**Electric parallel gripper for rented robot cells**

**Who needs it**
- A rental firm lends small robots to machine shops, to load lathes and mills.
- The grippers move from shop to shop, get crashed and run dirty. The firm's workshop must be able to clean them, regrease them and change worn jaws with hand tools and a bench press.

**What it must do**
- Two fingers move in parallel, 51 mm each, at 55 mm/s.
- Gripping force, as the sum of both jaws: 300 N, and 600 N in boost.
- Hold a 3 kg part by friction (coefficient 0.1, safety factor 2).
- Keep its grip when the cell's safety relay cuts the motor supply. The logic supply stays on.
- Know the position of its jaws at power-up without moving them, since a part may be in the grip.

**Limits**
- At most 160 x 75 x 95 mm, with connectors and without fingers.
- At most 1.8 kg.
- Survive a crash that pulls one finger away from the gripper with 500 N.
- Coolant, chips and air up to 45 °C. Drive and electronics sealed to IP67; the jaws' slides may be open.

**What it fits**
- The firm's adapter plates: four M4 threads on 110 x 57 mm, with 8 mm centring sleeves.
- The firm's fingers, up to 80 mm long: M3 screws 12 mm apart, with 5 mm centring sleeves.
- The cell's cables: 24 V DC on a four-pole M12 coupling, A-coded, and RS-485 on a B-coded one.

**Making it**
- 1,500 a year.
- The maker is a precision machining and gear shop with its own assembly bench. It has no gear-flank grinder, and casting tools are ruled out.

The designer's answer:

## What the grip asks for

600 N over both jaws is 300 N a jaw. With friction 0.1 and a factor of 2 it holds 600 × 0.1 / 2 / 9.81 = 3.06 kg, so the 3 kg part needs the full boost.

The hard case is the 80 mm finger. Its tip stands 89.5 mm above the middle of the jaw's foot, so 300 N tips the jaw with 27 Nm. The slide must take that, and its friction comes out of the grip.

## Fitting two 51 mm strokes into a short body

| Question | Taken | Weighed | Why it loses |
|---|---|---|---|
| Jaws | side by side, passing each other | end to end in one slot | (160 − 102) / 2 leaves jaws 29 mm long; the tipping couple is 930 N instead of 380 N |
| Reduction | three spur stages, 58.7:1 | two stages | wheels of 65 mm, the most a 75 mm body allows, with 15-tooth pinions give about 51:1 and 260 N |
| Holding the grip | power-off brake, springs behind it | motor current | it ends when the relay opens |
| | | brake on a rigid train | nothing follows if the part settles |
| Position | sensor geared to under one turn | sensor on the output shaft | the stroke takes 522°, so readings repeat |
| Guide | aluminium 7075 | steel | adds about 0.5 kg: 2.0 kg in all |

Each jaw is 70 mm long and stays inside the 122 mm body at both ends of its travel, so its whole length always stays in the guide. A central pinion drives both racks. Their forces on it are equal and opposite, so they turn the shaft without bending it.

A 5 mm deck parts the gears above from motor, brake and encoder below. Two upright boards stand behind an end cover that carries both connectors.

## From a 32 mm motor to 600 N

The pinion has 14 teeth of module 0.8: 35.2 mm of travel a turn, at a pitch radius of 5.6 mm. A flat outer-rotor motor gives 41 mNm rated and 85 mNm at 2.3 A for half a second.

- Ratio: 85/15 × 71/22 × 61/19 = 58.7.
- Rated: 41 mNm × 58.7 × 0.7 / 5.6 mm = 301 N. Boost: 624 N. The 70% efficiency is an estimate.
- Speed: 5,500 rpm / 58.7 × 35.2 mm = 55 mm/s. The winding can still give about 30 mNm there: (24 − 21.3 V) / 3.3 Ω × 37 mNm/A.

For strength I take the motor bridge's full 3 A without losses: 3 A × 37 mNm/A × 58.7 = 6.5 Nm at the output. The last pinion then pushes the coupling drum with 305 N. Counted alone, that bends the 6 mm output shaft to about 183 MPa, and shaft B to about 176 MPa where it is 5 mm thick. Shaft B's upper 684 bearing then sees 189 N; its static rating, about 200 N in catalogues, must be confirmed on purchase. A crash along the jaws' travel that makes the brake slip puts at least 10.4 Nm on the output and raises these loads by another 60%; that is still to be tested. Some 300 N is too much for the 684, so a larger bearing or a weaker brake must come before release.

## Keeping the grip with the motor off

The brake has its own 17-tooth pinion on wheel A. 600 N comes back to it as 3.36 Nm / 10.36 / 5 = 65 mNm, and it holds 200 mNm.

Between brake and jaws sits an elastic coupling. Two vanes in the drum push two vanes on the hub through four 9 mm polyurethane blocks, two for each direction. I estimate 10° of wind-up at full force, about 1 mm at each jaw. When the brake takes over from the motor, the play in its mesh costs only 0.02° at the output.

## Position without homing

A pinion on the tail of the output shaft turns a magnet spindle through an idler, 18:24:28. The stroke becomes 522° × 18/28 = 335°, under one turn. The sensor sits on the jaws' side of the springs, so wind-up doesn't falsify it. A hairspring holds these small gears on one flank. What remains is mainly the rack's tooth play, 0.04 + 0.02 = 0.06 mm a jaw.

## Slides that live in chips

The jaws, ground to 0.015 mm of play a side, run in greased T-slots. A hardened 4 mm pin in a closed groove stops each jaw both ways. The rack teeth stand back 0.3 mm from sole and shoulder, so on that side the jaw bears on solid pads at its ends and no tooth edge scrapes the guide.

A crash pull of 500 N is shared by the jaw's outer shoulder and the pads at its rack's ends. At the worst finger hole one pad of about 1.8 × 4.4 mm takes some 230 N: about 30 MPa. At mid-span the guide bends between its mounting screws with 500 × 110 / 4 = 13.8 Nm. The side bar next to that jaw, counted alone and as only 10 × 12 mm, sees 57 MPa. The M4 screws pass through guide, housing and base, so they carry the pull straight to the adapter; one alone would see 57 MPa.

## Keeping coolant out

Foam gaskets lie beside metal stops under the guide, over the base and behind the end cover. An O-ring seals the hub's collar where it passes the guide's floor. The hub is pressed on, since a keyway would leak past that ring. Bonded seals lie under the guide's screws, and O-rings seal connectors and service plug.

## Pieces and how they are made

Without casting tools, metal is cut from solid. Without flank grinding, hardened teeth keep 0.04 mm of thinning each for play, those of the racks 0.02 mm.

| Pieces | Material | Process and what it asks |
|---|---|---|
| Housing, base, end cover, encoder carrier | aluminium 6061 | milled, anodised; rounded pocket corners, the housing open on three sides |
| Guide | aluminium 7075 | milled, hard-anodised; slots cut wider for the coat |
| Jaws (2) | 42CrMo4 | milled, rack cut, induction-hardened, slides ground |
| Stop pins (2) | 42CrMo4 | turned, hardened, ground; an M2 thread to pull them |
| Output shaft, drum, wheels and pinions A and B, motor pinion | 16MnCr5 | turned, hobbed, the drum also milled, case-hardened, seats ground; room for the hob to run out |
| Coupling hub, brake pinion | 42CrMo4 | turned from tempered bar, then milled or hobbed |
| Encoder pinion, spindle; idler | brass; acetal | turned, hobbed |
| Journal bush | phosphor bronze | turned, nickel-plated outside |
| Spring blocks (4) | TPU | moulded, parted at mid-height |
| Cable holder | PA6-GF30 | moulded, 1° draft |
| Gaskets (3) | NBR foam | die-cut; flat rings |
| Boards (3) | FR4 | etched, placed, soldered |

Motor, brake, bearings, sintered bushes, connectors, seals, magnet, hairspring, dowels and screws are bought.

## Leads and heat

No cable moves with the jaws. Phase, Hall, brake and encoder leads end in keyed plugs that push in from the base side, and a holder grips the motor's two. At 3 A the motor bridge sheds up to 5 W (estimate) through the board and a soft pad into the housing: 0.8 mm / (3 W/mK × 150 mm²) × 5 W is about 9 K in the pad.

## Building it and opening it again

1. Screw motor and brake, pinions fitted, under the deck.
2. Wheel B reaches between wheel A and the drum, so lower both shafts together. Add the encoder from below.
3. Slide the jaws into the guide and press in stop pins and dowels. Lower the guide with the jaws open and the brake energised, so that the chamfered teeth can turn the pinion into mesh.
4. Fit boards, end cover, holder and plugs, then the base.

To change a jaw, open both jaws and take the gripper off its adapter, whose screws also hold the guide. Then undo the guide's four screws, lift the guide off, pull the stop pin from below and slide the jaw out. For the way back, a plate supplied with the grippers (not in the model yet) pins the jaws open, and the control opens the brake on command with the motor off, fed by the cell's own cables. A funnel in the centre bar greases the shaft's upper journal from outside.

## Against the brief

- **Stroke 51 mm, speed 55 mm/s:** met by calculation.
- **300 N:** not shown, since 301 N leaves nothing to spare at the rated current; efficiency to be tested, and below 70% the ratio or the motor must grow. 80 mm fingers need 1.3 A, above the rated 1.1 A, until the brake closes.
- **600 N and 3 kg:** not shown. With 2.3 A, fingers to about 40 mm get 624 N, 4% over on a guessed efficiency; if it tests lower, they need more current too. At 80 mm efficiency falls to about 59%, and 2.3 A would leave about 520 N and 2.6 kg; a 3 kg part could slip sooner, with a factor of 520 × 0.1 / (3 × 9.81) = 1.8 instead of 2. The full 600 N takes 2.3 A × 600 / 520 = 2.65 A, more than a 2.5 A motor bridge gives, so the power board has one for 3 A. That leaves 13% for the guessed efficiency. The control goes above 2.3 A only when it is set for long fingers, and the winding must still be tested at 1.7 times the boost heat.
- **Grip without motor power:** brake torque met threefold; spring wind-up to be tested. Two losses must still be measured: the blocks relax, with 2% to spare for 3 kg, which calls for more boost force; and if the relay opens during boost, the brake must close before the springs unwind.
- **Position at power-up:** met, 335° of one turn.
- **Size:** met, 140.5 x 68 x 83 mm of 160 x 75 x 95.
- **Mass:** met by estimate, about 1.5 of 1.8 kg.
- **500 N crash:** met by calculation, 57 MPa in a guide that yields at about 500.
- **IP67, 45 °C:** to be tested.
- **Adapter, fingers, 24 V cable:** met.
- **RS-485 cable:** missed. It ends in a B-coded coupling, as the 24 V one does in an A-coded one, but the gripper has a socket there; a B-coded plug must take its place.
- **Workshop service:** missed in part, since refitting the guide needs 24 V on the brake: more than hand tools and a bench press. With the plate supplied and the brake opened on command, what has to be added is a cell's own cables, with the motor supply on, and its control to send the command. Whether that will do is a question to the firm; if not, the brake needs a hand release. Each jaw is ground to match its slot, so spares in graded sizes have yet to be worked out.
- **1,500 a year:** the processes suit it; not costed.

Trade-offs I accept: the slides are open and only IP40, so chips must be cleaned out; boost lasts half a second. Wear stays open: the aluminium guide relies on its hard coat, to be tested under the 27 Nm of long fingers; if it wears through, the slots need steel strips.

design.py (build123d, millimetres) builds the pieces and their assembly, and ends with product, the parts list, where each made piece names the folder of its shop programs. Its other words: bodies: what moves as one, the first standing still; joins: how the copies of a body hold; joints: a tree, each at 0 in the pose drawn; flexible: thin and springy; stops: copies that meet at the end of a range; couples: gears, screws, belts and cables; springs: their two ends; cables: drawn only; order: each copy with the way it comes from, and how far; show: about six seconds of the product at work; stands: false if it is held, hung or bolted down; mounted: what a wall, door or bench holds; yearly: how many are made in a year; spec: the ratings, loads, sizes and flows of such a product; drives: what moves each axis; tools: tool points with their payload; tolerances: datums, sizes and fits that matter, by piece. Part 1 of 3:

FILE: design.py
import math

from build123d import *


# Electric two-finger parallel gripper, 24 V, 51 mm a jaw, 300 N and 600 N in boost, with grip retention.
# A flat motor drives three spur stages, an elastomer coupling and one pinion between two rack jaws.
# Names that end in _Z are heights above the mounting face; pairs are (from, to).


def polar(radius, angle, about=(0, 0)):
    return about[0] + radius * math.cos(math.radians(angle)), about[1] + radius * math.sin(math.radians(angle))


def quartered(corners):
    """A whole outline from the corners (x, y, radius) of its first quarter."""
    half = corners + [(-x, y, r) for x, y, r in reversed(corners)]
    return half + [(-x, -y, r) for x, y, r in half]


def mirrored(corners):
    """A whole outline from the corners (x, y, radius) of its right half."""
    return corners + [(-x, y, r) for x, y, r in reversed(corners)]


def rectangle(x0, x1, y0, y1, r=0):
    return [(x1, y0, r), (x1, y1, r), (x0, y1, r), (x0, y0, r)]


def fourfold(x, y):
    return [(x, y), (-x, y), (-x, -y), (x, -y)]


# Body
LENGTH, WIDTH = 122, 68
END_X, SIDE_Y = LENGTH / 2, WIDTH / 2
EDGE = 0.5  # chamfer of the outer edges
LEAD = 0.3  # lead-in of seats and bores
BASE_Z, HOUSING_Z, GUIDE_Z, JAW_Z = 4.5, 67, 82.5, 83  # top faces
BODY = quartered([(END_X, SIDE_Y - EDGE, 0), (END_X - EDGE, SIDE_Y, 0)])
MOUNT_X, MOUNT_Y = 55, 28.5
MOUNT_HOLES = fourfold(MOUNT_X, MOUNT_Y)
MOUNT_D, MOUNT_BORE_D, MOUNT_BORE_Z = 4.5, 8.5, 72  # for M4 cap screws, ISO 4762
SLEEVE_D, SLEEVE_DEPTH = 8, 2.5  # H7 seats for centring sleeves toward the robot
PITCH = {1.6: 0.35, 2: 0.4, 2.5: 0.45, 3: 0.5, 4: 0.7}  # ISO 261
CLEARANCE = {1.6: 1.8, 2: 2.4, 2.5: 2.9, 3: 3.4}  # ISO 273
PRESS, SMALL_PRESS = 0.03, 0.02  # interference of press fits; the second in the guide, to 6 mm across
RUN = 0.03  # play of journals, pilots and bonded seats
RING_FIT = 0.005  # k5 under inner rings, N7 round the encoder's outer rings
RING_PLAY = 0.01  # H7 round the other outer rings, so that the gear train lifts out

# Gaskets of closed-cell NBR foam, each in a rebate beside a metal stop; the mounting holes lie outside them
GASKET_T, GASKET_SQUEEZED = 2, 1.3
GASKET_GAP = 0.2
SEAT_Y, TOP_SEAT_X, BASE_SEAT_X, MOUNT_PAD = 32.2, 59.6, 57.7, 4.2
TOP_GASKET_W, BASE_GASKET_HOLE = 3, 3.2


def seal_outline(x, inset=0):
    pad, r = MOUNT_PAD + inset, max(2.2 - inset, 1)
    return quartered([(x - inset, MOUNT_Y - pad, r), (MOUNT_X - pad, MOUNT_Y - pad, min(pad, 6.5)), (MOUNT_X - pad, SEAT_Y - inset, r)])


# Housing
WALL = 5
ROOM_Y = SIDE_Y - WALL
DECK_Z = (27, 32)
GEAR_ROOM_X, SHELF_X, SHELF_Z = (-50.5, 26.5), 49, 58.3
GEAR_ROOM = [(GEAR_ROOM_X[1], -ROOM_Y, 8), (GEAR_ROOM_X[1], ROOM_Y, 8), (GEAR_ROOM_X[0], ROOM_Y, 11), (GEAR_ROOM_X[0], -ROOM_Y, 11)]
SHELF = [(SHELF_X, -ROOM_Y, 9), (SHELF_X, ROOM_Y, 9), *GEAR_ROOM[2:]]
SKIRT_Z, ROOF_Z = 62.5, 65  # of the guide
ROOF = mirrored(SHELF[:2])  # the guide's pocket keeps the same wall to the screws' counterbores at both ends
LEDGE_Z = SKIRT_Z - GASKET_SQUEEZED
LAND = rectangle(46, 56.2, -17, 17, 2)  # at both ends, for the guide's screws
LAND_Z = SKIRT_Z - 0.2  # relieved, so that the guide seats on the rim alone
GUIDE_SCREW_X, SLOT_MID_Y = 54, 11.25
GUIDE_SCREWS = [(GUIDE_SCREW_X, 0), (-GUIDE_SCREW_X, 0), (GUIDE_SCREW_X, -SLOT_MID_Y), (-GUIDE_SCREW_X, SLOT_MID_Y)]
GUIDE_SCREW_Z, GUIDE_SCREW_BORE, SCREW_SEAL = 65.4, 6.5, (3.05, 6.35, 1.2)  # bonded seals under the heads
DOWEL_D, DOWEL_CORE_D, GUIDE_DOWEL_L, BASE_DOWEL_L, DOWEL_GRIP, DOWEL_ROOM = 3, 2.85, 20, 8, 4.5, 0.5
# Place, face of the guide, face of the housing. They enter one after the other, before the racks meet the pinion, and one way round only
GUIDE_DOWELS = [((-GUIDE_SCREW_X, -SLOT_MID_Y), SKIRT_Z, LAND_Z), ((31, -23), ROOF_Z, SHELF_Z)]
BASE_DOWELS = [(54, 9), (-54, 9)]  # they tie the sleeve seats to the housing, one way round only
MOTOR_ROOM_X, ROOM_R = 50, 4.5
LOBE_X, LOBE_Y, TONGUE_Y = 3.5, 23.8, 16
ROOM_CORNER = [(MOTOR_ROOM_X, 23.5, ROOM_R), (43.5, 23.5, 3), (38, ROOM_Y, ROOM_R), (LOBE_X + ROOM_Y - LOBE_Y, ROOM_Y, ROOM_R)]
MOTOR_ROOM = quartered([*ROOM_CORNER, (LOBE_X, LOBE_Y, 3)])
MOTOR_ROOM_TOP = quartered([*ROOM_CORNER, (LOBE_X, LOBE_Y, ROOM_R), (LOBE_X, TONGUE_Y, 3.4)])
BASE_SCREWS = [*fourfold(46.5, 28), *fourfold(54, 18.5), (0, 28), (0, -28)]
PILOT_D = 12  # of motor and brake
TAP_DEPTH = {1.6: 4.2, 2: 6.5, 2.5: 7, 3: 7.5, 4: 6.5}  # of blind threads; the core hole goes two pitches further
SILL_TAP_DEPTH, DECK_TAP_DEPTH, EARTH_TAP_DEPTH = 5.7, 4.3, 5.8  # where a wall is near

# Base
PAD_X, PAD_H = 41, 0.5
FLOOR_Z, FLOOR_GAP = 6.5, 0.2
WELL_D, WELL_Z = 24, 3.5  # room for the encoder's lead

# Guide; its piece stands on z = 0 at its joint face
SLOT_FLOOR_Z, SLOT_ROOF_Z = 70, 77
NECK_Y, FOOT_Y = (7, 15.5), (4.7, 18.5)  # T-slot, as finished with its hard coat
LIP_CHAMFER = 0.2  # clears the corner that grinding leaves on the jaw
SLOT_SECTION = [(NECK_Y[0], GUIDE_Z), (NECK_Y[0], SLOT_ROOF_Z), (FOOT_Y[0], SLOT_ROOF_Z), (FOOT_Y[0], SLOT_FLOOR_Z),
                (FOOT_Y[1], SLOT_FLOOR_Z), (FOOT_Y[1], SLOT_ROOF_Z), (NECK_Y[1], SLOT_ROOF_Z), (NECK_Y[1], GUIDE_Z)]
SKIRT_PLAY = 0.1
SHOULDER_Y, SHOULDER_ANGLE, FLARE_X, FLARE_R, FLARE_ANGLE = 24, 30, 44, 120, 14  # the crease swings out toward both ends
BOSS_D = 12
SEAL_BORE_D, PINION_BORE_D = 16, 14
BAR_HOLES, BAR_SEAT_D, SEAT_DEPTH = [(20, 0), (-20, 0)], 6, 2.5  # M4, for a cover or a pressure piece
STOP_Y, STOP_D, STOP_L, STOP_GROOVE_W, STOP_GROOVE_H = 15.2, 4, 6.8, 4.2, 2  # pressed in flush with the roof
STOP_TURNED = [(STOP_D + SMALL_PRESS, 0, 0.2), (STOP_D + SMALL_PRESS, STOP_L, LEAD)]
PULLER, PULLER_DEPTH = 2, 3  # blind thread to draw the pin and free its jaw
STOP_PINS = [(0, STOP_Y), (0, -STOP_Y)]

# Jaws
STROKE = 51
JAW_L, JAW_PLAY = 70, 0.015  # play on each side; sole, shoulders and flanks are ground to match the slot
JAW_X = (END_X - JAW_L, END_X)  # open
JAW_H = JAW_Z - SLOT_FLOOR_Z
FOOT_H = SLOT_ROOF_Z - SLOT_FLOOR_Z - 2 * JAW_PLAY
JAW_NECK_Y = (NECK_Y[0] + JAW_PLAY, NECK_Y[1] - JAW_PLAY)
FINGER_PITCH, FINGER_Y, FINGER_SEAT_D = 12, 12, 5  # M3, with H7 seats for centring sleeves
FINGER_HOLES = [(END_X - 5 - k * FINGER_PITCH, FINGER_Y) for k in range(6)]
FINGER_TAP_DEPTH = 8.5
END_HOLE_D, END_HOLE_DEPTH, END_HOLE_AT = 2, 2, (10.5, 6.5)

# Gears: module, teeth, profile shift
PRESSURE_ANGLE, BACKLASH = 20, 0.04
MOTOR_PINION = (0.5, 15, 0.3)
BRAKE_PINION, WHEEL_A = (0.5, 17, 0), (0.5, 85, 0)
PINION_A, WHEEL_B = (0.6, 22, 0.15), (0.6, 71, 0)
PINION_B, DRUM_GEAR = (0.7, 19, 0), (0.7, 61, 0)
RACK_PINION = (0.8, 14, 0.3)
ENCODER_PINION, IDLER, ENCODER_WHEEL = (0.4, 18, 0), (0.4, 24, 0), (0.4, 28, 0)


def tip_d(gear):
    return round(gear[0] * (gear[1] + 2 + 2 * gear[2]), 2)


def centres(a, b):
    return a[0] * ((a[1] + b[1]) / 2 + a[2] + b[2])


def meshed(a, phase, b, direction):
    """The turn of gear b that puts it in mesh with a, from which it lies in that direction."""
    return (direction + 180 + 180 / b[1] - (phase - direction) * a[1] / b[1]) % (360 / b[1])


MOTOR_ANGLE, B_ANGLE, BRAKE_ANGLE, ENCODER_ANGLE = 168, 193, 40, 328
MOTOR_AT = polar(centres(MOTOR_PINION, WHEEL_A), MOTOR_ANGLE)
BRAKE_AT = polar(centres(BRAKE_PINION, WHEEL_A), BRAKE_ANGLE)
B_AT = polar(centres(PINION_B, DRUM_GEAR), B_ANGLE)
IDLER_REACH = centres(IDLER, ENCODER_WHEEL)
IDLER_AT = polar(centres(ENCODER_PINION, IDLER), ENCODER_ANGLE)
ENCODER_AT = polar(IDLER_REACH, ENCODER_ANGLE, IDLER_AT)
RACK_M = RACK_PINION[0]
RACK_PITCH = math.pi * RACK_M
RACK_Y = RACK_M * (RACK_PINION[1] / 2 + RACK_PINION[2])  # pitch line
RACK_GAPS = [(k + 0.5) * RACK_PITCH for k in range(-2, 22)]  # a solid pad is left at each end, on which the jaw bears
RACK_BACKLASH, RACK_LEAD = 0.02, 0.8  # RACK_LEAD: chamfer of the tooth ends that slide into mesh
RACK_RELIEF, RELIEF_W = 0.3, 3  # the teeth stand back from sole and shoulder, and never touch the guide
RELIEF_X, RELIEF_Y = (RACK_GAPS[0] + 1, RACK_GAPS[-1] - 1), JAW_NECK_Y[0] - RELIEF_W / 2
MM_PER_DEGREE = RACK_PITCH * RACK_PINION[1] / 360
JAW_SECTION = [(RACK_Y - RACK_M, 0), (FOOT_Y[1] - 0.2, 0), (FOOT_Y[1] - 0.2, FOOT_H), (JAW_NECK_Y[1], FOOT_H),
               (JAW_NECK_Y[1], JAW_H), (JAW_NECK_Y[0], JAW_H), (JAW_NECK_Y[0], FOOT_H), (RACK_Y - RACK_M, FOOT_H)]

# Bearings, ISO 15: bore, outside, width
MAIN_BEARING, B_BEARING, ENCODER_BEARING = (5, 13, 4), (4, 9, 4), (3, 7, 3)
BEARING_Z = DECK_Z[1] - MAIN_BEARING[2]
MAIN_RELIEF_D, B_RELIEF_D = 10.5, 7.5  # the seats' floors touch the outer rings only
BUSH = (6, 8, 6)  # sintered, pressed in on a sizing mandrel
END_PLAY = 0.1

# Turned pieces: (diameter, height, chamfer), upward; each stands on z = 0 at the height named for it
WHEEL_SEAT_D, WHEEL_BOSS_D = 11, 17
WHEEL_A_Z, WHEEL_A_T, WHEEL_A_DISH_D, WHEEL_A_DISH = 35, 3.5, 38, 1
WHEEL_A_TURNED = [(tip_d(WHEEL_A), 0, 0.2), (tip_d(WHEEL_A), WHEEL_A_T, 0.2)]
PINION_A_TEETH = (WHEEL_A_T, 10.5)
PINION_A_TURNED = [(WHEEL_SEAT_D + PRESS, -2.5, LEAD), (WHEEL_SEAT_D + PRESS, PINION_A_TEETH[0], 0), (tip_d(PINION_A), PINION_A_TEETH[0], 0.2), (tip_d(PINION_A), PINION_A_TEETH[1], 0.2)]
WHEEL_B_Z, WHEEL_B_T, WHEEL_B_BOSS = 41.2, 3.8, 4.3
WHEEL_B_TURNED = [(tip_d(WHEEL_B), 0, 0.2), (tip_d(WHEEL_B), WHEEL_B_T, 0.2), (WHEEL_BOSS_D, WHEEL_B_T, 0), (WHEEL_BOSS_D, WHEEL_B_BOSS, 0.2)]
SHAFT_B_D, SHAFT_B_SPAN = 5, SKIRT_Z - DECK_Z[1] - 2 * END_PLAY
SHAFT_B_SEAT = (WHEEL_B_Z - DECK_Z[1], WHEEL_B_Z - DECK_Z[1] + WHEEL_B_BOSS)
PINION_B_TEETH = (SHAFT_B_SEAT[1], 21)
B_JOURNAL_D = B_BEARING[0] + RING_FIT
SHAFT_B_TURNED = [(B_JOURNAL_D, -B_BEARING[2], LEAD), (B_JOURNAL_D, 0, 0), (SHAFT_B_D, 0, 0), (SHAFT_B_D, SHAFT_B_SEAT[0], EDGE),
                  (WHEEL_SEAT_D + PRESS, SHAFT_B_SEAT[0], LEAD), (WHEEL_SEAT_D + PRESS, SHAFT_B_SEAT[1], 0),
                  (tip_d(PINION_B), PINION_B_TEETH[0], 0.2), (tip_d(PINION_B), PINION_B_TEETH[1], 0.2), (SHAFT_B_D, PINION_B_TEETH[1], EDGE),
                  (SHAFT_B_D, SHAFT_B_SPAN, 0), (B_JOURNAL_D, SHAFT_B_SPAN, 0), (B_JOURNAL_D, SHAFT_B_SPAN + B_BEARING[2], LEAD)]
FAST_PINION_Z, FAST_PINION_T = 34, 5
# Both pinions stop on a shoulder and are bonded with retaining compound, good for 1 Nm; a set screw on a flat backs the bond
FAST_SHAFT_D, FAST_SEAT_D, SHAFT_FLAT = 4, 3, 0.3
MOTOR_HUB_D, BRAKE_HUB_D, FAST_PINION_H = 6.5, 7.2, 9.5  # the motor pinion's hub points down
SET_SCREW_D, SET_SCREW_L, SET_SCREW_H = 2, 2, 7.2
MOTOR_PINION_TURNED, BRAKE_PINION_TURNED = ([(tip_d(gear), 0, 0.2), (tip_d(gear), FAST_PINION_T, 0.2), (hub_d, FAST_PINION_T, 0), (hub_d, FAST_PINION_H, LEAD)]
                                            for gear, hub_d in ((MOTOR_PINION, MOTOR_HUB_D), (BRAKE_PINION, BRAKE_HUB_D)))

# Elastomer coupling
DRUM_Z, DRUM_T, DRUM_H, DRUM_D, DRUM_WALL = 48, 4, 14.7, 38, 1.5
DRUM_BOSS_D, DRUM_BOSS_H = 24, 1.7
DRUM_TURNED = [(DRUM_BOSS_D, -DRUM_BOSS_H, LEAD), (DRUM_BOSS_D, 0, 0), (tip_d(DRUM_GEAR), 0, 0.2), (tip_d(DRUM_GEAR), DRUM_T, 0.2), (DRUM_D, DRUM_T, 0), (DRUM_D, DRUM_H, LEAD)]
VANE_ANGLE, VANE_FILLET = 51.5, 2.2
HUB_Z, HUB_D, HUB_CORE_D, HUB_VANE_H, HUB_CAP_H, HUB_H = 52.3, 31, 15, 11, 12, 17.5
DRUM_CORE_D = HUB_CORE_D + 1
COLLAR_D, SEAL_RING, SEAL_GROOVE_D, SEAL_GROOVE = SEAL_BORE_D - 0.2, (13, 1.5), 13.5, (14.3, 16.3)
HUB_TURNED = [(HUB_D, 0, LEAD), (HUB_D, HUB_CAP_H, LEAD), (COLLAR_D, HUB_CAP_H, 0), (COLLAR_D, HUB_H, LEAD)]
BLOCK_D, BLOCK_BORE, BLOCK_H = 9, 2, 10.6  # 80 Shore A; each lies against the drum's wall, squeezed 0.2 by both vanes
BLOCK_SPOTS = [polar((DRUM_D - BLOCK_D) / 2 - DRUM_WALL, 45 + 90 * k) for k in range(4)]
HUB_SEAT_D = 9  # its press fit holds seven times the motor's torque at 3 A, and leaves no way past the seal

# Output shaft, from the top of its bearing
TAIL_D, TAIL_Z, JOURNAL_D, JOURNAL_L = 4, 19.5, 4, 4
JOURNAL_PLAY = 0.05  # its bush closes by 0.015 when pressed in
SHAFT_SEAT = (HUB_Z - DECK_Z[1], HUB_Z - DECK_Z[1] + HUB_H)
RACK_PINION_TEETH = (SHAFT_SEAT[1], SLOT_ROOF_Z - DECK_Z[1] - 2 * END_PLAY)
SHAFT_TURNED = [(TAIL_D - RUN, TAIL_Z - DECK_Z[1], LEAD), (TAIL_D - RUN, -MAIN_BEARING[2], 0),
                (MAIN_BEARING[0] + RING_FIT, -MAIN_BEARING[2], 0.1), (MAIN_BEARING[0] + RING_FIT, 0, 0),
                (BUSH[0] - RUN, 0, 0.1), (BUSH[0] - RUN, SHAFT_SEAT[0], 0), (HUB_SEAT_D + PRESS, SHAFT_SEAT[0], LEAD), (HUB_SEAT_D + PRESS, SHAFT_SEAT[1], 0),
                (tip_d(RACK_PINION), RACK_PINION_TEETH[0], 0.2), (tip_d(RACK_PINION), RACK_PINION_TEETH[1], RACK_LEAD),
                (JOURNAL_D - JOURNAL_PLAY, RACK_PINION_TEETH[1], 0), (JOURNAL_D - JOURNAL_PLAY, RACK_PINION_TEETH[1] + JOURNAL_L, LEAD)]
CAP_D, CAP_FLANGE_D, CAP_FLANGE_T, CAP_H = 6, 7.5, 0.8, GUIDE_Z - SLOT_ROOF_Z
CAP_BORE_DEPTH, GREASE_D, FUNNEL_D = 4.2, 1.5, 3.3
CAP_TURNED = [(CAP_D + SMALL_PRESS, 0, LEAD), (CAP_D + SMALL_PRESS, CAP_H - CAP_FLANGE_T, 0), (CAP_FLANGE_D, CAP_H - CAP_FLANGE_T, 0), (CAP_FLANGE_D, CAP_H, 0.2)]
CAP_SEAT_D = 8
CAP_LIMITS = (0, 0.012)  # under and over its pressed diameter: the fit alone keeps the bush in when the gripper hangs jaws down

# Encoder: the carrier hangs from its top face, its idler toward -X
ENCODER_TEETH_T, ENCODER_WHEEL_T = 3.3, 1.8
ENCODER_PINION_TURNED = [(tip_d(ENCODER_PINION), 0, 0.2), (tip_d(ENCODER_PINION), ENCODER_TEETH_T, 0.2), (6, ENCODER_TEETH_T, 0), (6, BEARING_Z - TAIL_Z, 0.2)]
SHOULDER_SCREW = (3.5, 4, 5.5, 1.5, 3)  # DIN 923 M2.5: shoulder, its length, head, its height, thread length
IDLER_BORE, IDLER_T, IDLER_HUB_D, IDLER_H = 3.55, ENCODER_WHEEL_T - END_PLAY, 6.5, SHOULDER_SCREW[1] - 2 * END_PLAY
IDLER_TURNED = [(tip_d(IDLER), 0, 0.1), (tip_d(IDLER), IDLER_T, 0.1), (IDLER_HUB_D, IDLER_T, 0), (IDLER_HUB_D, IDLER_H, 0.2)]
CARRIER_D, CARRIER_H, CARRIER_FLANGE, CARRIER_BOSS_D, CARRIER_BOSS_H = 19.5, 10.7, 3.5, 11, 2.5
CARRIER_ROOM_D, CARRIER_LIP, CARRIER_LIP_D, IDLER_ROOM_D = 12.8, 0.8, 5.8, 11.4
CARRIER_FLANGE_D, EAR_R, EAR_REACH = 20.5, 3, 12.5
EARS = [(0, EAR_REACH), (0, -EAR_REACH)]
CARRIER_SCREWS = [polar(EAR_REACH, ENCODER_ANGLE + turn, ENCODER_AT) for turn in (90, -90)]
ENCODER_BOARD_HOLES = [(0, 8.1), (0, -8.1)]
CARRIER_POCKET_Z = 31.3
IDLER_SCREW_Z = DECK_Z[0] - CARRIER_FLANGE - SHOULDER_SCREW[1]
MAGNET = (6, 1.5)  # magnetised across
SPINDLE_NOSE, SPINDLE_NECK_D, SPINDLE_SHOULDER = 0.7, 4.2, DECK_Z[0] - CARRIER_FLANGE - TAIL_Z
CLIP = (1.9, 4.5, 0.5)  # DIN 6799: groove, outside, thickness; it touches the inner ring only
CLIP_H = SPINDLE_SHOULDER + 2 * ENCODER_BEARING[2]
SPINDLE_TURNED = [(8, -SPINDLE_NOSE, 0.2), (8, 0, 0), (tip_d(ENCODER_WHEEL), 0, 0.2), (tip_d(ENCODER_WHEEL), ENCODER_WHEEL_T, 0.2),
                  (SPINDLE_NECK_D, ENCODER_WHEEL_T, 0), (SPINDLE_NECK_D, SPINDLE_SHOULDER, 0), (ENCODER_BEARING[0] + RING_FIT, SPINDLE_SHOULDER, 0), (ENCODER_BEARING[0] + RING_FIT, CLIP_H + 1.6, 0.2)]
MAGNET_SEAT_D = MAGNET[0] + 0.05
# A hairspring above the wheel keeps both meshes and the idler's bore on one flank. With the jaws open it is wound by one turn of the idler,
# and it winds on as they close. Its collet is pressed on the spindle, its stud stands in the carrier
HAIR_T, HAIR_W, HAIR_TURNS, COLLET_D, COLLET_H = 0.12, 1, 10, 5, 1.2
COLLET_GRIP, COLLET_SLIT = 0.08, 0.3
STUD_R, STUD_D, STUD_L, STUD_HOLE_D, STUD_HOLE_DEPTH = 5.7, 1, 2.7, 1.05, 2
HAIR_Z = TAIL_Z + ENCODER_WHEEL_T

# Motor and brake, from their flanges
MOTOR_SCREW_R, MOTOR_SCREW_ANGLES = 11, (80, 200, 320)
MOTOR_SCREWS = [polar(MOTOR_SCREW_R, a, MOTOR_AT) for a in MOTOR_SCREW_ANGLES]
BRAKE_FLANGE, BRAKE_FLANGE_T, BRAKE_HOLE = 24, 2.5, 9.75
BRAKE_SCREWS = [(BRAKE_AT[0] + x, BRAKE_AT[1] + y) for x, y in fourfold(BRAKE_HOLE, BRAKE_HOLE)]

# Cable holder
HOLDER_Z, HOLDER_L, HOLDER_W, HOLDER_H, HOLDER_WALL, HOLDER_CHAMFER, HOLDER_DRAFT = 16, 47, 9.5, 9, 1.5, 2.5, 1
HOLDER_SCREWS = [(0, 19), (0, -19)]
MOTOR_LEAD_D, HALL_NOTCH_Y, PHASE_NOTCH_Y, NOTCH_H = 1.9, -14, -10.5, 3  # each of the motor's leads is pressed into a notch of its own in both walls
NOTCH_W = MOTOR_LEAD_D - 0.1

# Connector end: outlines and spots are (y, z)
WINDOW_Y, WINDOW_Z, WINDOW_R = 22.5, (14, 56), 4.5
WINDOW = rectangle(-WINDOW_Y, WINDOW_Y, *WINDOW_Z, WINDOW_R)
BOARD_T, BOARD_W, BOARD_H, BOARD_R, BOARD_Z = 1.6, 43, 40, 3.5, 35
WALL_X, POWER_BOARD_X, STANDOFF_L = 35, 38.7, 10
CONTROL_BOARD_X = POWER_BOARD_X + BOARD_T + STANDOFF_L
STANDOFFS, POWER_BOARD_SCREW = [(17, 51), (-17, 51)], (0, 31)
POST_Y, POST_R = 3.5, 3
BOARD_ROOM = mirrored([(POST_Y, WINDOW_Z[0], 0), (WINDOW_Y, WINDOW_Z[0], WINDOW_R), (WINDOW_Y, 47.5, WINDOW_R), (13.5, 47.5, 3), (13.5, WINDOW_Z[1], WINDOW_R)])
BOARD_POST = rectangle(-POST_Y, POST_Y, 22, 34.5, POST_R)
# The motor's bridge sheds its heat through the board and a soft pad into a step of the wall
BRIDGE_AT, HEAT_PAD_AT, HEAT_PAD, HEAT_PAD_SQUEEZED = (11.5, 36), (11.5, 33), (15, 10, 1), 0.8
HEAT_STEP_X, HEAT_STEP_Z = POWER_BOARD_X - HEAT_PAD_SQUEEZED, 38.4
DEEP_ROOM = [(WINDOW_Y, HEAT_STEP_Z, WINDOW_R), *BOARD_ROOM[2:-1], (-POST_Y, WINDOW_Z[0], WINDOW_R), (-POST_Y, HEAT_STEP_Z, POST_R)]
CAPACITORS, CAPACITOR_POCKET_D, CAPACITOR_POCKET = [(7, 44), (-7, 44)], 10, 5.5
COVER_T, COVER_GASKET_T, COVER_GASKET_SQUEEZED, COVER_GAP = 2, 1.5, 1, 0.15
COVER_X = END_X - COVER_T
REBATE_X, REBATE_W, REBATE_R = COVER_X - COVER_GASKET_SQUEEZED, 2.6, 9  # the gasket passes inside the screws, which clamp metal on metal
COVER_SCREWS, EARTH_SCREW = [(24, 56), (-24, 56), (24, 14.5), (-24, 14.5)], (0, 10.3)
SCREW_BAY_W = 3  # the rebate has a bay for each screw
PLUG_AT, SOCKET_AT, PANEL_HOLE_D = (12.5, BOARD_Z), (-12.5, BOARD_Z), 16.2  # M12 x 1 to IEC 61076-2-101, M16 panel thread
PLUG_KEY, SOCKET_KEY, CONTACT_R = 0, 180, 2.5  # the direction of each coding key, seen from outside
PANEL_FLAT, FLAT_PLAY, PANEL_HOLE_R = 7, 0.05, 1.6  # opposite its key, each connector has a flat that sits in a D-shaped hole
# Pins 1 to 4: the key lies between 1 and 2, and they count anticlockwise on the plug's face, clockwise on the socket's.
PLUG_PINS = [polar(CONTACT_R, PLUG_KEY - 45 + 90 * k) for k in range(4)]
SOCKET_PINS = [polar(CONTACT_R, SOCKET_KEY + 45 - 90 * k) for k in range(4)]
CONTACT_D, CONTACT_HOLE_D, TAIL_L = 1, 1.2, BOARD_T + 1
LAMPS, LIGHT_PIPE_D, LAMP_HOLE_D = [(10, 49), (5, 49), (0, 49)], 2, 2.1  # the pipes are bonded in, which seals them
SERVICE_AT, SERVICE_THREAD, SERVICE_BOSS_D, SERVICE_BOSS_H = (0, 21.5), 10, 14, 2  # M10 x 1
HEADER_AT, HEADER_PITCH, HEADER_ROWS, HEADER_H = (-18.3, BOARD_Z), 2, 11, 4
MOTOR_SOCKET_Y, ENCODER_SOCKET_Y, BRAKE_SOCKET_Y, MOUTH_Z = -10.5, 4.5, 13.5, 16.5  # on the back of the power board, their mouths toward the base
SENSOR_SOCKET_AT = (3, 0)  # on the encoder board
MOTOR_WAFER, BRAKE_WAFER, ENCODER_WAFER = (18, 5.3, 6), (4, 3, 4.3), (6, 3, 4.3)  # length, width, depth
WAFER_WALL, WAFER_MOUTH, PLUG_PROUD = 0.6, 3, 3
MOTOR_POLES, MOTOR_POLE_PITCH, MOTOR_TAIL_AT = 8, 2, 1  # the tails leave that far from the socket's back


def recess_outline(inset=0):
    """The end cover's outline: it reaches down in the middle for the earth screw."""
    y, low, lobe, r = 29.6 - inset, 11.2 + inset, 6.4 + inset, 3.5 - inset
    return mirrored([(7.5 - 0.3 * inset, lobe, 5 - inset), (14.5 - 0.3 * inset, low, 5 + inset), (y, low, r), (y, 59.6 - inset, r)])


def rebate_outline(inset=0):
    band = REBATE_W - inset
    return rectangle(-WINDOW_Y - band, WINDOW_Y + band, WINDOW_Z[0] - band, WINDOW_Z[1] + band, REBATE_R)


RECESS, REBATE = recess_outline(), rebate_outline()


def rounded(corners):
    with BuildSketch() as sketch:
        with BuildLine():
            FilletPolyline(*[c[:2] for c in corners], radius=[c[2] for c in corners], close=True)
        make_face()
    face = sketch.sketch.face()
    return face if face.normal_at().Z > 0 else -face


def shrunk(corners, by):
    """The outline moved inward."""
    return offset(rounded(corners), -by, mode=Mode.PRIVATE).face()


def disc(d, at=(0, 0)):
    with BuildSketch() as sketch:
        with Locations(at):
            Circle(d / 2)
    return sketch.sketch.face()


def level(z):
    return Plane.XY.offset(z)


def from_above(spots, z):
    return Locations(*[Location((x, y, z)) for x, y in spots])


def from_below(spots, z):
    return Locations(*[Location((x, y, z), (180, 0, 0)) for x, y in spots])


def end_face(x):
    return Plane.YZ.offset(x)


def on_end(spot, x, turn=0):
    return Location(end_face(x)) * Location((*spot, 0), (0, 0, turn))


def from_end(spots, x):
    return Locations(*[on_end(spot, x) for spot in spots])


def core_d(d):
    return round(d - PITCH[d], 2)


def core_depth(d, depth):
    return depth + 2 * PITCH[d]


def drilled(d, depth, lead=0):
    """A hole that goes down from each location, with its lead-in."""
    Cylinder(d / 2, depth, align=(Align.CENTER, Align.CENTER, Align.MAX), mode=Mode.SUBTRACT)
    if lead:
        Cone(d / 2, d / 2 + lead, lead, align=(Align.CENTER, Align.CENTER, Align.MAX), mode=Mode.SUBTRACT)


def tapped(d, depth=None):
    """A blind thread at each location."""
    depth = depth or TAP_DEPTH[d]
    drilled(core_d(d), core_depth(d, depth))
    drilled(d, depth)


def dowel_hole(d, depth):
    """Reamed to that depth at each location; the core hole goes on a little."""
    drilled(d, depth, LEAD)
    drilled(DOWEL_CORE_D, depth + DOWEL_ROOM)


def dowel_reach(guide_z, housing_z):
    """The depth of the housing's hole for a dowel of the guide."""
    return GUIDE_DOWEL_L - DOWEL_GRIP - (guide_z - housing_z) + DOWEL_ROOM


def countersink_d(d):
    return round(2.24 * d + 0.15, 1)


def countersunk(d, depth):
    drilled(CLEARANCE[d], depth, (countersink_d(d) - CLEARANCE[d]) / 2)


def chamfered(steps):
    """The (radius, height) points of a turned contour, its corners broken."""
    points = [(0, steps[0][1]), *[(d / 2, z) for d, z, _ in steps], (0, steps[-1][1])]
    out = []
    for before, here, after, (_, _, c) in zip(points, points[1:], points[2:], steps):
        toward = lambda p: tuple(h + c * (q - h) / math.dist(p, here) for h, q in zip(here, p))
        out += [toward(before), toward(after)] if c else [here]
    return out


def half_section(steps, bore=0, lead=LEAD):
    low, high, r = steps[0][1], steps[-1][1], bore / 2
    inside = [(r + lead, high), (r, high - lead), (r, low + lead), (r + lead, low)] if bore and lead else [(r, high), (r, low)]
    with BuildSketch(Plane.XZ) as sketch:
        Polygon(*chamfered(steps), *inside, align=None)
    return sketch.sketch


def ring_section(inner_d, outer_d, z0, z1):
    return half_section([(outer_d, z0, 0), (outer_d, z1, 0)], inner_d, 0)


def tooth_gaps(gear):
    """The gaps between involute teeth; a tooth points along +X."""
    m, teeth, shift = gear
    alpha = math.radians(PRESSURE_ANGLE)
    base, root, out = m * teeth / 2 * math.cos(alpha), m * (teeth / 2 - 1.25 + shift), tip_d(gear) / 2 + 0.1
    involute = lambda a: math.tan(a) - a
    half_tooth = (math.pi / 2 + 2 * shift * math.tan(alpha) - BACKLASH / m) / teeth + involute(alpha)
    flank = lambda r, side: polar(r, side * math.degrees(math.pi / teeth - half_tooth + involute(math.acos(min(base / r, 1)))))
    foot = max(root, base)
    with BuildSketch() as gap:
        with BuildLine():
            for side in (1, -1):
                ThreePointArc(flank(foot, side), flank((2 * foot + out) / 3, side), flank(out, side))
                if foot > root:
                    Line(flank(root, side), flank(foot, side))
            Line(flank(root, 1), flank(root, -1))
            ThreePointArc(flank(out, 1), (out, 0), flank(out, -1))
        make_face()
    with BuildSketch() as gaps:
        with PolarLocations(0, teeth, start_angle=180 / teeth):
            add(gap.sketch)
    return gaps.sketch


def hobbed(gear, z0, z1):
    extrude(level(z0) * tooth_gaps(gear), z1 - z0, dir=(0, 0, 1), mode=Mode.SUBTRACT)


def raised(face, z0, z1, mode=Mode.ADD):
    extrude(level(z0) * face, z1 - z0, dir=(0, 0, 1), mode=mode)


def pocket(face, z0, z1):
    raised(face, z0, z1, Mode.SUBTRACT)


def ledge_outline():
    with BuildSketch() as sketch:
        add(rounded(seal_outline(TOP_SEAT_X)))
        with PolarLocations(0, 2):
            add(rounded(LAND), mode=Mode.SUBTRACT)
        add(rounded(SHELF))
    return sketch.sketch.face()


def board_room_outline():
    with BuildSketch() as sketch:
        add(rounded(BOARD_ROOM))
        add(rounded(BOARD_POST), mode=Mode.SUBTRACT)
    return sketch.sketch.face()


def make_housing():
    with BuildPart() as housing:
        raised(rounded(BODY), BASE_Z, HOUSING_Z)
        # gear chamber, with the rebate for the guide's skirt and gasket
        pocket(rounded(seal_outline(TOP_SEAT_X)), LAND_Z, HOUSING_Z)
        pocket(ledge_outline(), LEDGE_Z, LAND_Z)
        pocket(rounded(SHELF), SHELF_Z, LAND_Z)
        pocket(rounded(GEAR_ROOM), DECK_Z[1], SHELF_Z)
        # motor chamber, with the rebate for the base gasket
        pocket(rounded(seal_outline(BASE_SEAT_X)), BASE_Z, BASE_Z + GASKET_SQUEEZED)
        pocket(rounded(MOTOR_ROOM), BASE_Z, HOLDER_Z)
        pocket(rounded(MOTOR_ROOM_TOP), HOLDER_Z, DECK_Z[0])
        # board chamber, with the recess for the end cover and the rebate for its gasket
        for outline, x in ((rounded(RECESS), COVER_X), (rounded(REBATE), REBATE_X), (rounded(WINDOW), POWER_BOARD_X), (board_room_outline(), HEAT_STEP_X),
                           (rounded(DEEP_ROOM), WALL_X)):
            extrude(end_face(x) * outline, END_X - x, dir=(1, 0, 0), mode=Mode.SUBTRACT)
        with from_end(CAPACITORS, WALL_X):
            drilled(CAPACITOR_POCKET_D, CAPACITOR_POCKET)
        with from_end([*STANDOFFS, POWER_BOARD_SCREW], POWER_BOARD_X):
            tapped(3, SILL_TAP_DEPTH)
        with BuildSketch(end_face(REBATE_X)):
            for spot in (*COVER_SCREWS, EARTH_SCREW):
                SlotArc(Edge.make_line(spot, (0, BOARD_Z)), SCREW_BAY_W)
        extrude(amount=END_X - REBATE_X, dir=(1, 0, 0), mode=Mode.SUBTRACT)
        with from_end(COVER_SCREWS, REBATE_X):
            tapped(2)
        with from_end([EARTH_SCREW], REBATE_X):
            tapped(2.5, EARTH_TAP_DEPTH)
        # deck
        deck = DECK_Z[1] - DECK_Z[0]
        for at, bearing, relief in (((0, 0), MAIN_BEARING, MAIN_RELIEF_D), (B_AT, B_BEARING, B_RELIEF_D)):
            with from_above([at], DECK_Z[1]):
                drilled(bearing[1] + RING_PLAY, bearing[2], LEAD)
                drilled(relief, deck)
        with from_below([MOTOR_AT, BRAKE_AT], DECK_Z[0]):
            drilled(PILOT_D, deck, LEAD)
        with from_above(MOTOR_SCREWS, DECK_Z[1]):
            countersunk(3, deck)
        with from_below([ENCODER_AT], DECK_Z[0]):
            drilled(CARRIER_BOSS_D, CARRIER_POCKET_Z - DECK_Z[0], LEAD)
        with from_below([at for at in BRAKE_SCREWS + CARRIER_SCREWS if at[0] < GEAR_ROOM_X[1]], DECK_Z[0]):
            drilled(2.5, deck)
        with from_below([at for at in BRAKE_SCREWS if at[0] > GEAR_ROOM_X[1]], DECK_Z[0]):
            tapped(2.5, DECK_TAP_DEPTH)
        with from_below(HOLDER_SCREWS, HOLDER_Z):
            tapped(2.5)
        # joints with the guide, the base and the robot
        with from_above([at for at in GUIDE_SCREWS if at[0] < 0], LAND_Z):
            tapped(3)
        with from_above([at for at in GUIDE_SCREWS if at[0] > 0], LAND_Z):
            drilled(3, LAND_Z - WINDOW_Z[1])
        for at, guide_z, housing_z in GUIDE_DOWELS:
            with from_above([at], housing_z):
                dowel_hole(DOWEL_D + RUN, dowel_reach(guide_z, housing_z))
        with from_below(BASE_DOWELS, BASE_Z + GASKET_SQUEEZED):
            dowel_hole(DOWEL_D, DOWEL_GRIP)
        with from_below([at for at in BASE_SCREWS if at[0] < MOTOR_ROOM_X], BASE_Z + GASKET_SQUEEZED):
            tapped(3)
        with from_below([at for at in BASE_SCREWS if at[0] > MOTOR_ROOM_X], BASE_Z + GASKET_SQUEEZED):
            tapped(3, SILL_TAP_DEPTH)
        with from_above(MOUNT_HOLES, HOUSING_Z):
            drilled(MOUNT_D, HOUSING_Z - BASE_Z)
    return housing.part


def make_base():
    with BuildPart() as base:
        raised(rounded(BODY), 0, BASE_Z)
        raised(shrunk(MOTOR_ROOM, FLOOR_GAP), BASE_Z, FLOOR_Z)
        pocket(rounded(rectangle(-PAD_X, PAD_X, -WIDTH, WIDTH)), 0, PAD_H)
        with from_above([ENCODER_AT], FLOOR_Z):
            drilled(WELL_D, FLOOR_Z - WELL_Z)
        with from_above(MOUNT_HOLES, BASE_Z):
            drilled(MOUNT_D, BASE_Z, LEAD)
        with from_above(BASE_DOWELS, BASE_Z):
            drilled(DOWEL_D + RUN, BASE_Z, LEAD)
        with from_below(MOUNT_HOLES, 0):
            drilled(SLEEVE_D, SLEEVE_DEPTH, LEAD)
        with from_below(BASE_SCREWS, PAD_H):
            countersunk(3, BASE_Z - PAD_H)
        with from_below(BASE_SCREWS, 0):
            drilled(countersink_d(3), PAD_H)
    return base.part


def make_guide():
    h = lambda z: z - HOUSING_Z
    with BuildPart() as guide:
        raised(rounded(BODY), 0, h(GUIDE_Z))
        # sloping shoulders
        run = SIDE_Y - SHOULDER_Y + 1
        with BuildSketch(Plane.YZ, mode=Mode.PRIVATE) as wedge:
            Polygon((SHOULDER_Y - 1, h(GUIDE_Z) + math.tan(math.radians(SHOULDER_ANGLE))), (SHOULDER_Y + run, h(GUIDE_Z) - run * math.tan(math.radians(SHOULDER_ANGLE))),
                    (SHOULDER_Y + run, h(GUIDE_Z) + 1), align=None)
        with BuildPart(mode=Mode.PRIVATE) as shoulder:
            extrude(wedge.sketch, FLARE_X, both=True)
            for side in (1, -1):
                revolve(Pos(side * FLARE_X, 0, 0) * wedge.sketch, Axis((side * FLARE_X, SHOULDER_Y + FLARE_R, 0), (0, 0, side)), FLARE_ANGLE)
        with PolarLocations(0, 2):
            add(shoulder.part, mode=Mode.SUBTRACT)
        # T-slots; the chamfer of the ends runs on round their mouths
        with BuildSketch(Plane.YZ):
            for side in (1, -1):
                Polygon(*[(side * y, h(z)) for y, z in SLOT_SECTION[::side]], align=None)
        extrude(amount=END_X, both=True, mode=Mode.SUBTRACT)
        ends = [edge for face in guide.faces().filter_by(Axis.X) for edge in face.edges() if edge.bounding_box().min.Z > 1]
        chamfer(ends, LEAD)
        with BuildSketch(Plane.YZ):
            with Locations(*[(side * y, h(SLOT_ROOF_Z)) for side in (1, -1) for y in NECK_Y]):
                RegularPolygon(LIP_CHAMFER, 4)
        extrude(amount=END_X, both=True, mode=Mode.SUBTRACT)
        # skirt, roof of the gear chamber and bearing boss
        raised(rounded(seal_outline(TOP_SEAT_X, SKIRT_PLAY)), h(SKIRT_Z), 0)
        pocket(rounded(ROOF), h(SKIRT_Z), h(ROOF_Z))
        with from_above([B_AT], h(SKIRT_Z)):
            Cylinder(BOSS_D / 2, ROOF_Z - SKIRT_Z, align=(Align.CENTER, Align.CENTER, Align.MIN))
        with from_below([B_AT], h(SKIRT_Z)):
            drilled(B_BEARING[1] + RING_PLAY, B_BEARING[2], LEAD)
            drilled(B_RELIEF_D, B_BEARING[2] + 0.5)
        # output axis
        with from_below([(0, 0)], h(ROOF_Z)):
            drilled(SEAL_BORE_D, SLOT_FLOOR_Z - ROOF_Z, EDGE)
            drilled(PINION_BORE_D, SLOT_ROOF_Z - ROOF_Z)
            drilled(CAP_D, GUIDE_Z - ROOF_Z)
        with from_above([(0, 0)], h(GUIDE_Z)):
            drilled(CAP_SEAT_D, CAP_FLANGE_T)
        with from_below(STOP_PINS, h(ROOF_Z)):
            drilled(STOP_D, SLOT_FLOOR_Z - ROOF_Z, LEAD)
        for at, guide_z, _ in GUIDE_DOWELS:
            with from_below([at], h(guide_z)):
                dowel_hole(DOWEL_D, DOWEL_GRIP)
        # screws
        with from_above(GUIDE_SCREWS, h(GUIDE_Z)):
            drilled(GUIDE_SCREW_BORE, GUIDE_Z - GUIDE_SCREW_Z)
            drilled(CLEARANCE[3], GUIDE_Z - SKIRT_Z)
        with from_above(MOUNT_HOLES, h(GUIDE_Z)):
            drilled(MOUNT_BORE_D, GUIDE_Z - MOUNT_BORE_Z)
            drilled(MOUNT_D, h(GUIDE_Z))
        with from_above(BAR_HOLES, h(GUIDE_Z)):
            drilled(BAR_SEAT_D, SEAT_DEPTH, 0.2)
            tapped(4, SEAT_DEPTH + TAP_DEPTH[4])
    return guide.part


def stop_groove():
    with BuildSketch() as groove:
        with Locations((STROKE / 2, STOP_Y)):
            SlotOverall(STROKE + STOP_D + SMALL_PRESS, STOP_GROOVE_W)
    return groove.sketch.face()


def make_jaw():
    with BuildPart() as jaw:
        with BuildSketch(end_face(JAW_X[0])):
            Polygon(*JAW_SECTION, align=None)
        extrude(amount=JAW_L)
        sole, *_, top = jaw.faces().filter_by(Axis.Z).sort_by(Axis.Z)
        chamfer({edge for face in (sole, top, *jaw.faces().filter_by(Axis.X)) for edge in face.edges()}, LEAD)
        # rack
        for z in (0, FOOT_H - RACK_RELIEF):
            with BuildSketch(level(z)):
                with Locations((sum(RELIEF_X) / 2, RELIEF_Y)):
                    SlotCenterToCenter(RELIEF_X[1] - RELIEF_X[0], RELIEF_W)
            extrude(amount=RACK_RELIEF, mode=Mode.SUBTRACT)
        with BuildSketch(end_face(RACK_GAPS[0])):
            with Locations((RACK_Y - RACK_M, RACK_RELIEF)):
                Polygon((0, 0), (RACK_LEAD, 0), (0, RACK_LEAD), align=None)
        extrude(amount=RACK_GAPS[-1] - RACK_GAPS[0], mode=Mode.SUBTRACT)
        slope = math.tan(math.radians(PRESSURE_ANGLE))
        half = lambda y: RACK_PITCH / 4 + RACK_BACKLASH / 2 - y * slope
        tip, root = -1.1 * RACK_M, 1.25 * RACK_M
        with BuildSketch():
            with Locations(*[(x, RACK_Y) for x in RACK_GAPS]):
                Polygon((-half(tip), tip), (half(tip), tip), (half(root), root), (-half(root), root), align=None)
        extrude(amount=FOOT_H, mode=Mode.SUBTRACT)
        # closed groove for the stop pin
        pocket(stop_groove(), 0, STOP_GROOVE_H)
        with from_above(FINGER_HOLES, JAW_H):
            drilled(FINGER_SEAT_D, SEAT_DEPTH, 0.2)
            tapped(3, FINGER_TAP_DEPTH)
        with from_end([END_HOLE_AT], JAW_X[1]):
            drilled(END_HOLE_D, END_HOLE_DEPTH)
    return jaw.part


def make_stop_pin():
    with BuildPart() as pin:
        revolve(half_section(STOP_TURNED), Axis.Z)
        with from_below([(0, 0)], 0):
            tapped(PULLER, PULLER_DEPTH)
    return pin.part


def make_output_shaft():
    with BuildPart() as shaft:
        revolve(half_section(SHAFT_TURNED), Axis.Z)
        hobbed(RACK_PINION, *RACK_PINION_TEETH)
    return shaft.part


def vane_sectors():
    with BuildSketch() as sectors:
        with PolarLocations(0, 2):
            Polygon((0, 0), polar(DRUM_D, -VANE_ANGLE / 2), polar(DRUM_D, VANE_ANGLE / 2), align=None)
    return sectors.sketch


def on_circle(sketch, d):
    """The corners where straight edges meet that circle."""
    return [v for edge in sketch.edges().filter_by(GeomType.LINE) for v in edge.vertices() if abs(math.hypot(v.X, v.Y) - d / 2) < 0.01]


def hub_outline():
    with BuildSketch() as outline:
        Circle(HUB_D / 2 + 1)
        add(vane_sectors(), mode=Mode.INTERSECT)
        Circle(HUB_CORE_D / 2)
        fillet(on_circle(outline, HUB_CORE_D), VANE_FILLET)
    return outline.sketch.face()


def drum_room_outline():
    with BuildSketch() as outline:
        Circle(DRUM_D / 2 - DRUM_WALL)
        add(vane_sectors(), mode=Mode.SUBTRACT)
        Circle(DRUM_CORE_D / 2)
        fillet(on_circle(outline, DRUM_D - 2 * DRUM_WALL), VANE_FILLET + 1)
        fillet(on_circle(outline, DRUM_CORE_D), 1)
    return outline.sketch.face()


def make_coupling_hub():
    with BuildPart() as hub:
        revolve(half_section(HUB_TURNED, HUB_SEAT_D), Axis.Z)
        revolve(ring_section(SEAL_GROOVE_D, HUB_D, *SEAL_GROOVE), Axis.Z, mode=Mode.SUBTRACT)
        with BuildSketch():
            Circle(DRUM_D / 2)
            add(hub_outline(), mode=Mode.SUBTRACT)
        extrude(amount=HUB_VANE_H, mode=Mode.SUBTRACT)
    return hub.part


def make_coupling_drum():
    with BuildPart() as drum:
        revolve(half_section(DRUM_TURNED, BUSH[1]), Axis.Z)
        pocket(drum_room_outline(), DRUM_T, DRUM_H)
        hobbed(DRUM_GEAR, 0, DRUM_T)
    return drum.part


def make_spring_block():
    with BuildPart() as block:
        revolve(half_section([(BLOCK_D, 0, 0), (BLOCK_D, BLOCK_H, 0)], BLOCK_BORE, 0), Axis.Z)
        fillet(block.edges().filter_by(GeomType.CIRCLE).sort_by(SortBy.RADIUS)[-2:], 0.8)
    return block.part


def make_wheel_a():
    with BuildPart() as wheel:
        revolve(half_section(WHEEL_A_TURNED, WHEEL_SEAT_D), Axis.Z)
        revolve(ring_section(WHEEL_BOSS_D, WHEEL_A_DISH_D, WHEEL_A_T - WHEEL_A_DISH, WHEEL_A_T), Axis.Z, mode=Mode.SUBTRACT)
        hobbed(WHEEL_A, 0, WHEEL_A_T)
    return wheel.part


def make_pinion_a():
    with BuildPart() as pinion:
        revolve(half_section(PINION_A_TURNED, BUSH[1]), Axis.Z)
        hobbed(PINION_A, *PINION_A_TEETH)
    return pinion.part


def make_wheel_b():
    with BuildPart() as wheel:
        revolve(half_section(WHEEL_B_TURNED, WHEEL_SEAT_D), Axis.Z)
        hobbed(WHEEL_B, 0, WHEEL_B_T)
    return wheel.part


def make_pinion_shaft_b():
    with BuildPart() as shaft:
        revolve(half_section(SHAFT_B_TURNED), Axis.Z)
        hobbed(PINION_B, *PINION_B_TEETH)
    return shaft.part


def fast_pinion(gear, turned, hub_d):
    with BuildPart() as pinion:
        revolve(half_section(turned, FAST_SEAT_D + RUN), Axis.Z)
        hobbed(gear, 0, FAST_PINION_T)
        with from_end([(0, SET_SCREW_H)], hub_d / 2):
            drilled(SET_SCREW_D, hub_d / 2)
    return pinion.part


def make_motor_pinion():
    return fast_pinion(MOTOR_PINION, MOTOR_PINION_TURNED, MOTOR_HUB_D)


def make_brake_pinion():
    return fast_pinion(BRAKE_PINION, BRAKE_PINION_TURNED, BRAKE_HUB_D)

def make_encoder_pinion():
    with BuildPart() as pinion:
        revolve(half_section(ENCODER_PINION_TURNED, TAIL_D, 0.2), Axis.Z)
        hobbed(ENCODER_PINION, 0, ENCODER_TEETH_T)
    return pinion.part


def make_encoder_idler():
    with BuildPart() as idler:
        revolve(half_section(IDLER_TURNED, IDLER_BORE, 0.2), Axis.Z)
        hobbed(IDLER, 0, IDLER_T)
    return idler.part


def make_encoder_spindle():
    with BuildPart() as spindle:
        revolve(half_section(SPINDLE_TURNED), Axis.Z)
        revolve(ring_section(CLIP[0], CLIP[1], CLIP_H, CLIP_H + CLIP[2] + 0.05), Axis.Z, mode=Mode.SUBTRACT)
        with from_below([(0, 0)], -SPINDLE_NOSE):
            drilled(MAGNET_SEAT_D, MAGNET[1], 0.2)
        hobbed(ENCODER_WHEEL, 0, ENCODER_WHEEL_T)
    return spindle.part


def make_journal_bush():
    with BuildPart() as bush:
        revolve(half_section(CAP_TURNED), Axis.Z)
        with from_below([(0, 0)], 0):
            drilled(JOURNAL_D, CAP_BORE_DEPTH, 0.2)
        with from_above([(0, 0)], CAP_H):
            drilled(GREASE_D, CAP_H, (FUNNEL_D - GREASE_D) / 2)  # funnel for the grease gun, DIN 3405
    return bush.part


def carrier_outline():
    with BuildSketch() as outline:
        Circle(CARRIER_FLANGE_D / 2)
        SlotCenterToCenter(2 * EAR_REACH, 2 * EAR_R, rotation=90)
        with Locations((-IDLER_REACH / 2, 0)):
            SlotCenterToCenter(IDLER_REACH, 2 * EAR_R)
        offset(amount=2.1)
        offset(amount=-2.1)
    return outline.sketch.face()


def make_encoder_carrier():
    with BuildPart() as carrier:
        raised(carrier_outline(), -CARRIER_H, 0)
        revolve(ring_section(CARRIER_D, 4 * EAR_REACH, -CARRIER_H, -CARRIER_FLANGE), Axis.Z, mode=Mode.SUBTRACT)
        revolve(half_section([(CARRIER_BOSS_D - RUN, 0, 0), (CARRIER_BOSS_D - RUN, CARRIER_BOSS_H, LEAD)]), Axis.Z)
        with from_above([(0, 0)], CARRIER_BOSS_H):
            drilled(ENCODER_BEARING[1] - RING_FIT, 2 * ENCODER_BEARING[2], LEAD)
            drilled(CARRIER_LIP_D, CARRIER_H)
        with from_below([(0, 0)], -CARRIER_H):
            drilled(CARRIER_ROOM_D, CARRIER_H - CARRIER_FLANGE - CARRIER_LIP)
        with from_below([(STUD_R, 0)], -CARRIER_FLANGE - CARRIER_LIP):
            drilled(STUD_HOLE_D, STUD_HOLE_DEPTH)
        with from_below([(-IDLER_REACH, 0)], -CARRIER_H):
            drilled(IDLER_ROOM_D, CARRIER_H - CARRIER_FLANGE)
            drilled(2.5, CARRIER_H)
        with from_above(EARS, 0):
            drilled(CLEARANCE[2.5], CARRIER_FLANGE)
        with from_below(ENCODER_BOARD_HOLES, -CARRIER_H):
            tapped(1.6)
    return carrier.part


def holder_outline(inset=0):
    x, y, c = HOLDER_W / 2 - inset, HOLDER_L / 2 - inset, HOLDER_CHAMFER - 0.6 * inset
    return quartered([(x, y - c, 0), (x - c, y, 0)])


def holder_outside():
    with BuildPart() as outside:
        extrude(level(-HOLDER_H) * rounded(holder_outline()), HOLDER_H, taper=HOLDER_DRAFT)
    return outside.part


def make_cable_holder():
    with BuildPart() as holder:
        add(holder_outside())
        extrude(level(-HOLDER_H) * rounded(holder_outline(HOLDER_WALL)), HOLDER_H - HOLDER_WALL - 0.5, taper=HOLDER_DRAFT, mode=Mode.SUBTRACT)
        fillet(holder.faces().filter_by(Axis.Z).sort_by(Axis.Z)[-2].edges(), 0.5)
        with BuildSketch(Plane.YZ):
            with Locations((HALL_NOTCH_Y, -HOLDER_H), (PHASE_NOTCH_Y, -HOLDER_H)):
                SlotOverall(2 * NOTCH_H, NOTCH_W, rotation=90)
        extrude(amount=HOLDER_W, both=True, mode=Mode.SUBTRACT)
        with from_above(HOLDER_SCREWS, 0):
            drilled(CLEARANCE[2.5], HOLDER_H)
    return holder.part


def panel_hole(at, key):
    with BuildSketch() as hole:
        Circle(PANEL_HOLE_D / 2)
        with Locations((-PANEL_FLAT - FLAT_PLAY, 0)):
            Rectangle(PANEL_HOLE_D, PANEL_HOLE_D, align=(Align.MAX, Align.CENTER), mode=Mode.SUBTRACT)
        fillet(hole.edges().filter_by(GeomType.LINE).vertices(), PANEL_HOLE_R)
    return Location(at, key) * hole.sketch.face()


def make_end_cover():
    with BuildPart() as cover:
        raised(rounded(recess_outline(COVER_GAP)), 0, COVER_T)
        with from_below([SERVICE_AT], 0):
            Cylinder(SERVICE_BOSS_D / 2, SERVICE_BOSS_H, align=(Align.CENTER, Align.CENTER, Align.MIN))
        with from_above([SERVICE_AT], COVER_T):
            drilled(SERVICE_THREAD, COVER_T + SERVICE_BOSS_H)
        pocket(panel_hole(PLUG_AT, PLUG_KEY), 0, COVER_T)
        pocket(panel_hole(SOCKET_AT, SOCKET_KEY), 0, COVER_T)
        with from_above(LAMPS, COVER_T):
            drilled(LAMP_HOLE_D, COVER_T)
        with from_above(COVER_SCREWS, COVER_T):
            drilled(CLEARANCE[2], COVER_T)
        with from_above([EARTH_SCREW], COVER_T):
            countersunk(2.5, COVER_T)
    return cover.part


def gasket(outer, inner, thickness, holes=(), d=0):
    with BuildPart() as part:
        with BuildSketch():
            add(outer)
            add(inner, mode=Mode.SUBTRACT)
            if holes:
                with Locations(*holes):
                    Circle(d / 2, mode=Mode.SUBTRACT)
        extrude(amount=thickness)
    return part.part


def make_guide_gasket():
    return gasket(rounded(seal_outline(TOP_SEAT_X, GASKET_GAP)), rounded(seal_outline(TOP_SEAT_X, GASKET_GAP + TOP_GASKET_W)), GASKET_T)


def make_base_gasket():
    return gasket(rounded(seal_outline(BASE_SEAT_X, GASKET_GAP)), rounded(MOTOR_ROOM), GASKET_T, BASE_SCREWS + BASE_DOWELS, BASE_GASKET_HOLE)


def make_cover_gasket():
    return gasket(rounded(rebate_outline(GASKET_GAP)), rounded(WINDOW), COVER_GASKET_T)


def on_board(spot):
    return spot[0], spot[1] - BOARD_Z


HEADER_PINS = [(HEADER_AT[0] + (k % 2 - 0.5) * HEADER_PITCH, ((HEADER_ROWS - 1) / 2 - k // 2) * HEADER_PITCH) for k in range(2 * HEADER_ROWS)]
MOTOR_PINS = [on_board((MOTOR_SOCKET_Y + ((MOTOR_POLES - 1) / 2 - k) * MOTOR_POLE_PITCH, MOUTH_Z + MOTOR_WAFER[2] - MOTOR_TAIL_AT)) for k in range(MOTOR_POLES)]
PLUG_PADS, SOCKET_PADS = ([on_board((at[0] + y, at[1] + z)) for y, z in pins] for at, pins in ((PLUG_AT, PLUG_PINS), (SOCKET_AT, SOCKET_PINS)))
BOARD = rectangle(-BOARD_W / 2, BOARD_W / 2, -BOARD_H / 2, BOARD_H / 2, BOARD_R)
BOARD_HOLE_D, PIN_HOLE_D = 3.2, 0.8


def make_power_board():
    with BuildPart() as board:
        raised(rounded(BOARD), 0, BOARD_T)
        with from_above(map(on_board, [*STANDOFFS, POWER_BOARD_SCREW]), BOARD_T):
            drilled(BOARD_HOLE_D, BOARD_T)
        with from_above(HEADER_PINS + MOTOR_PINS, BOARD_T):
            drilled(PIN_HOLE_D, BOARD_T)
    return board.part
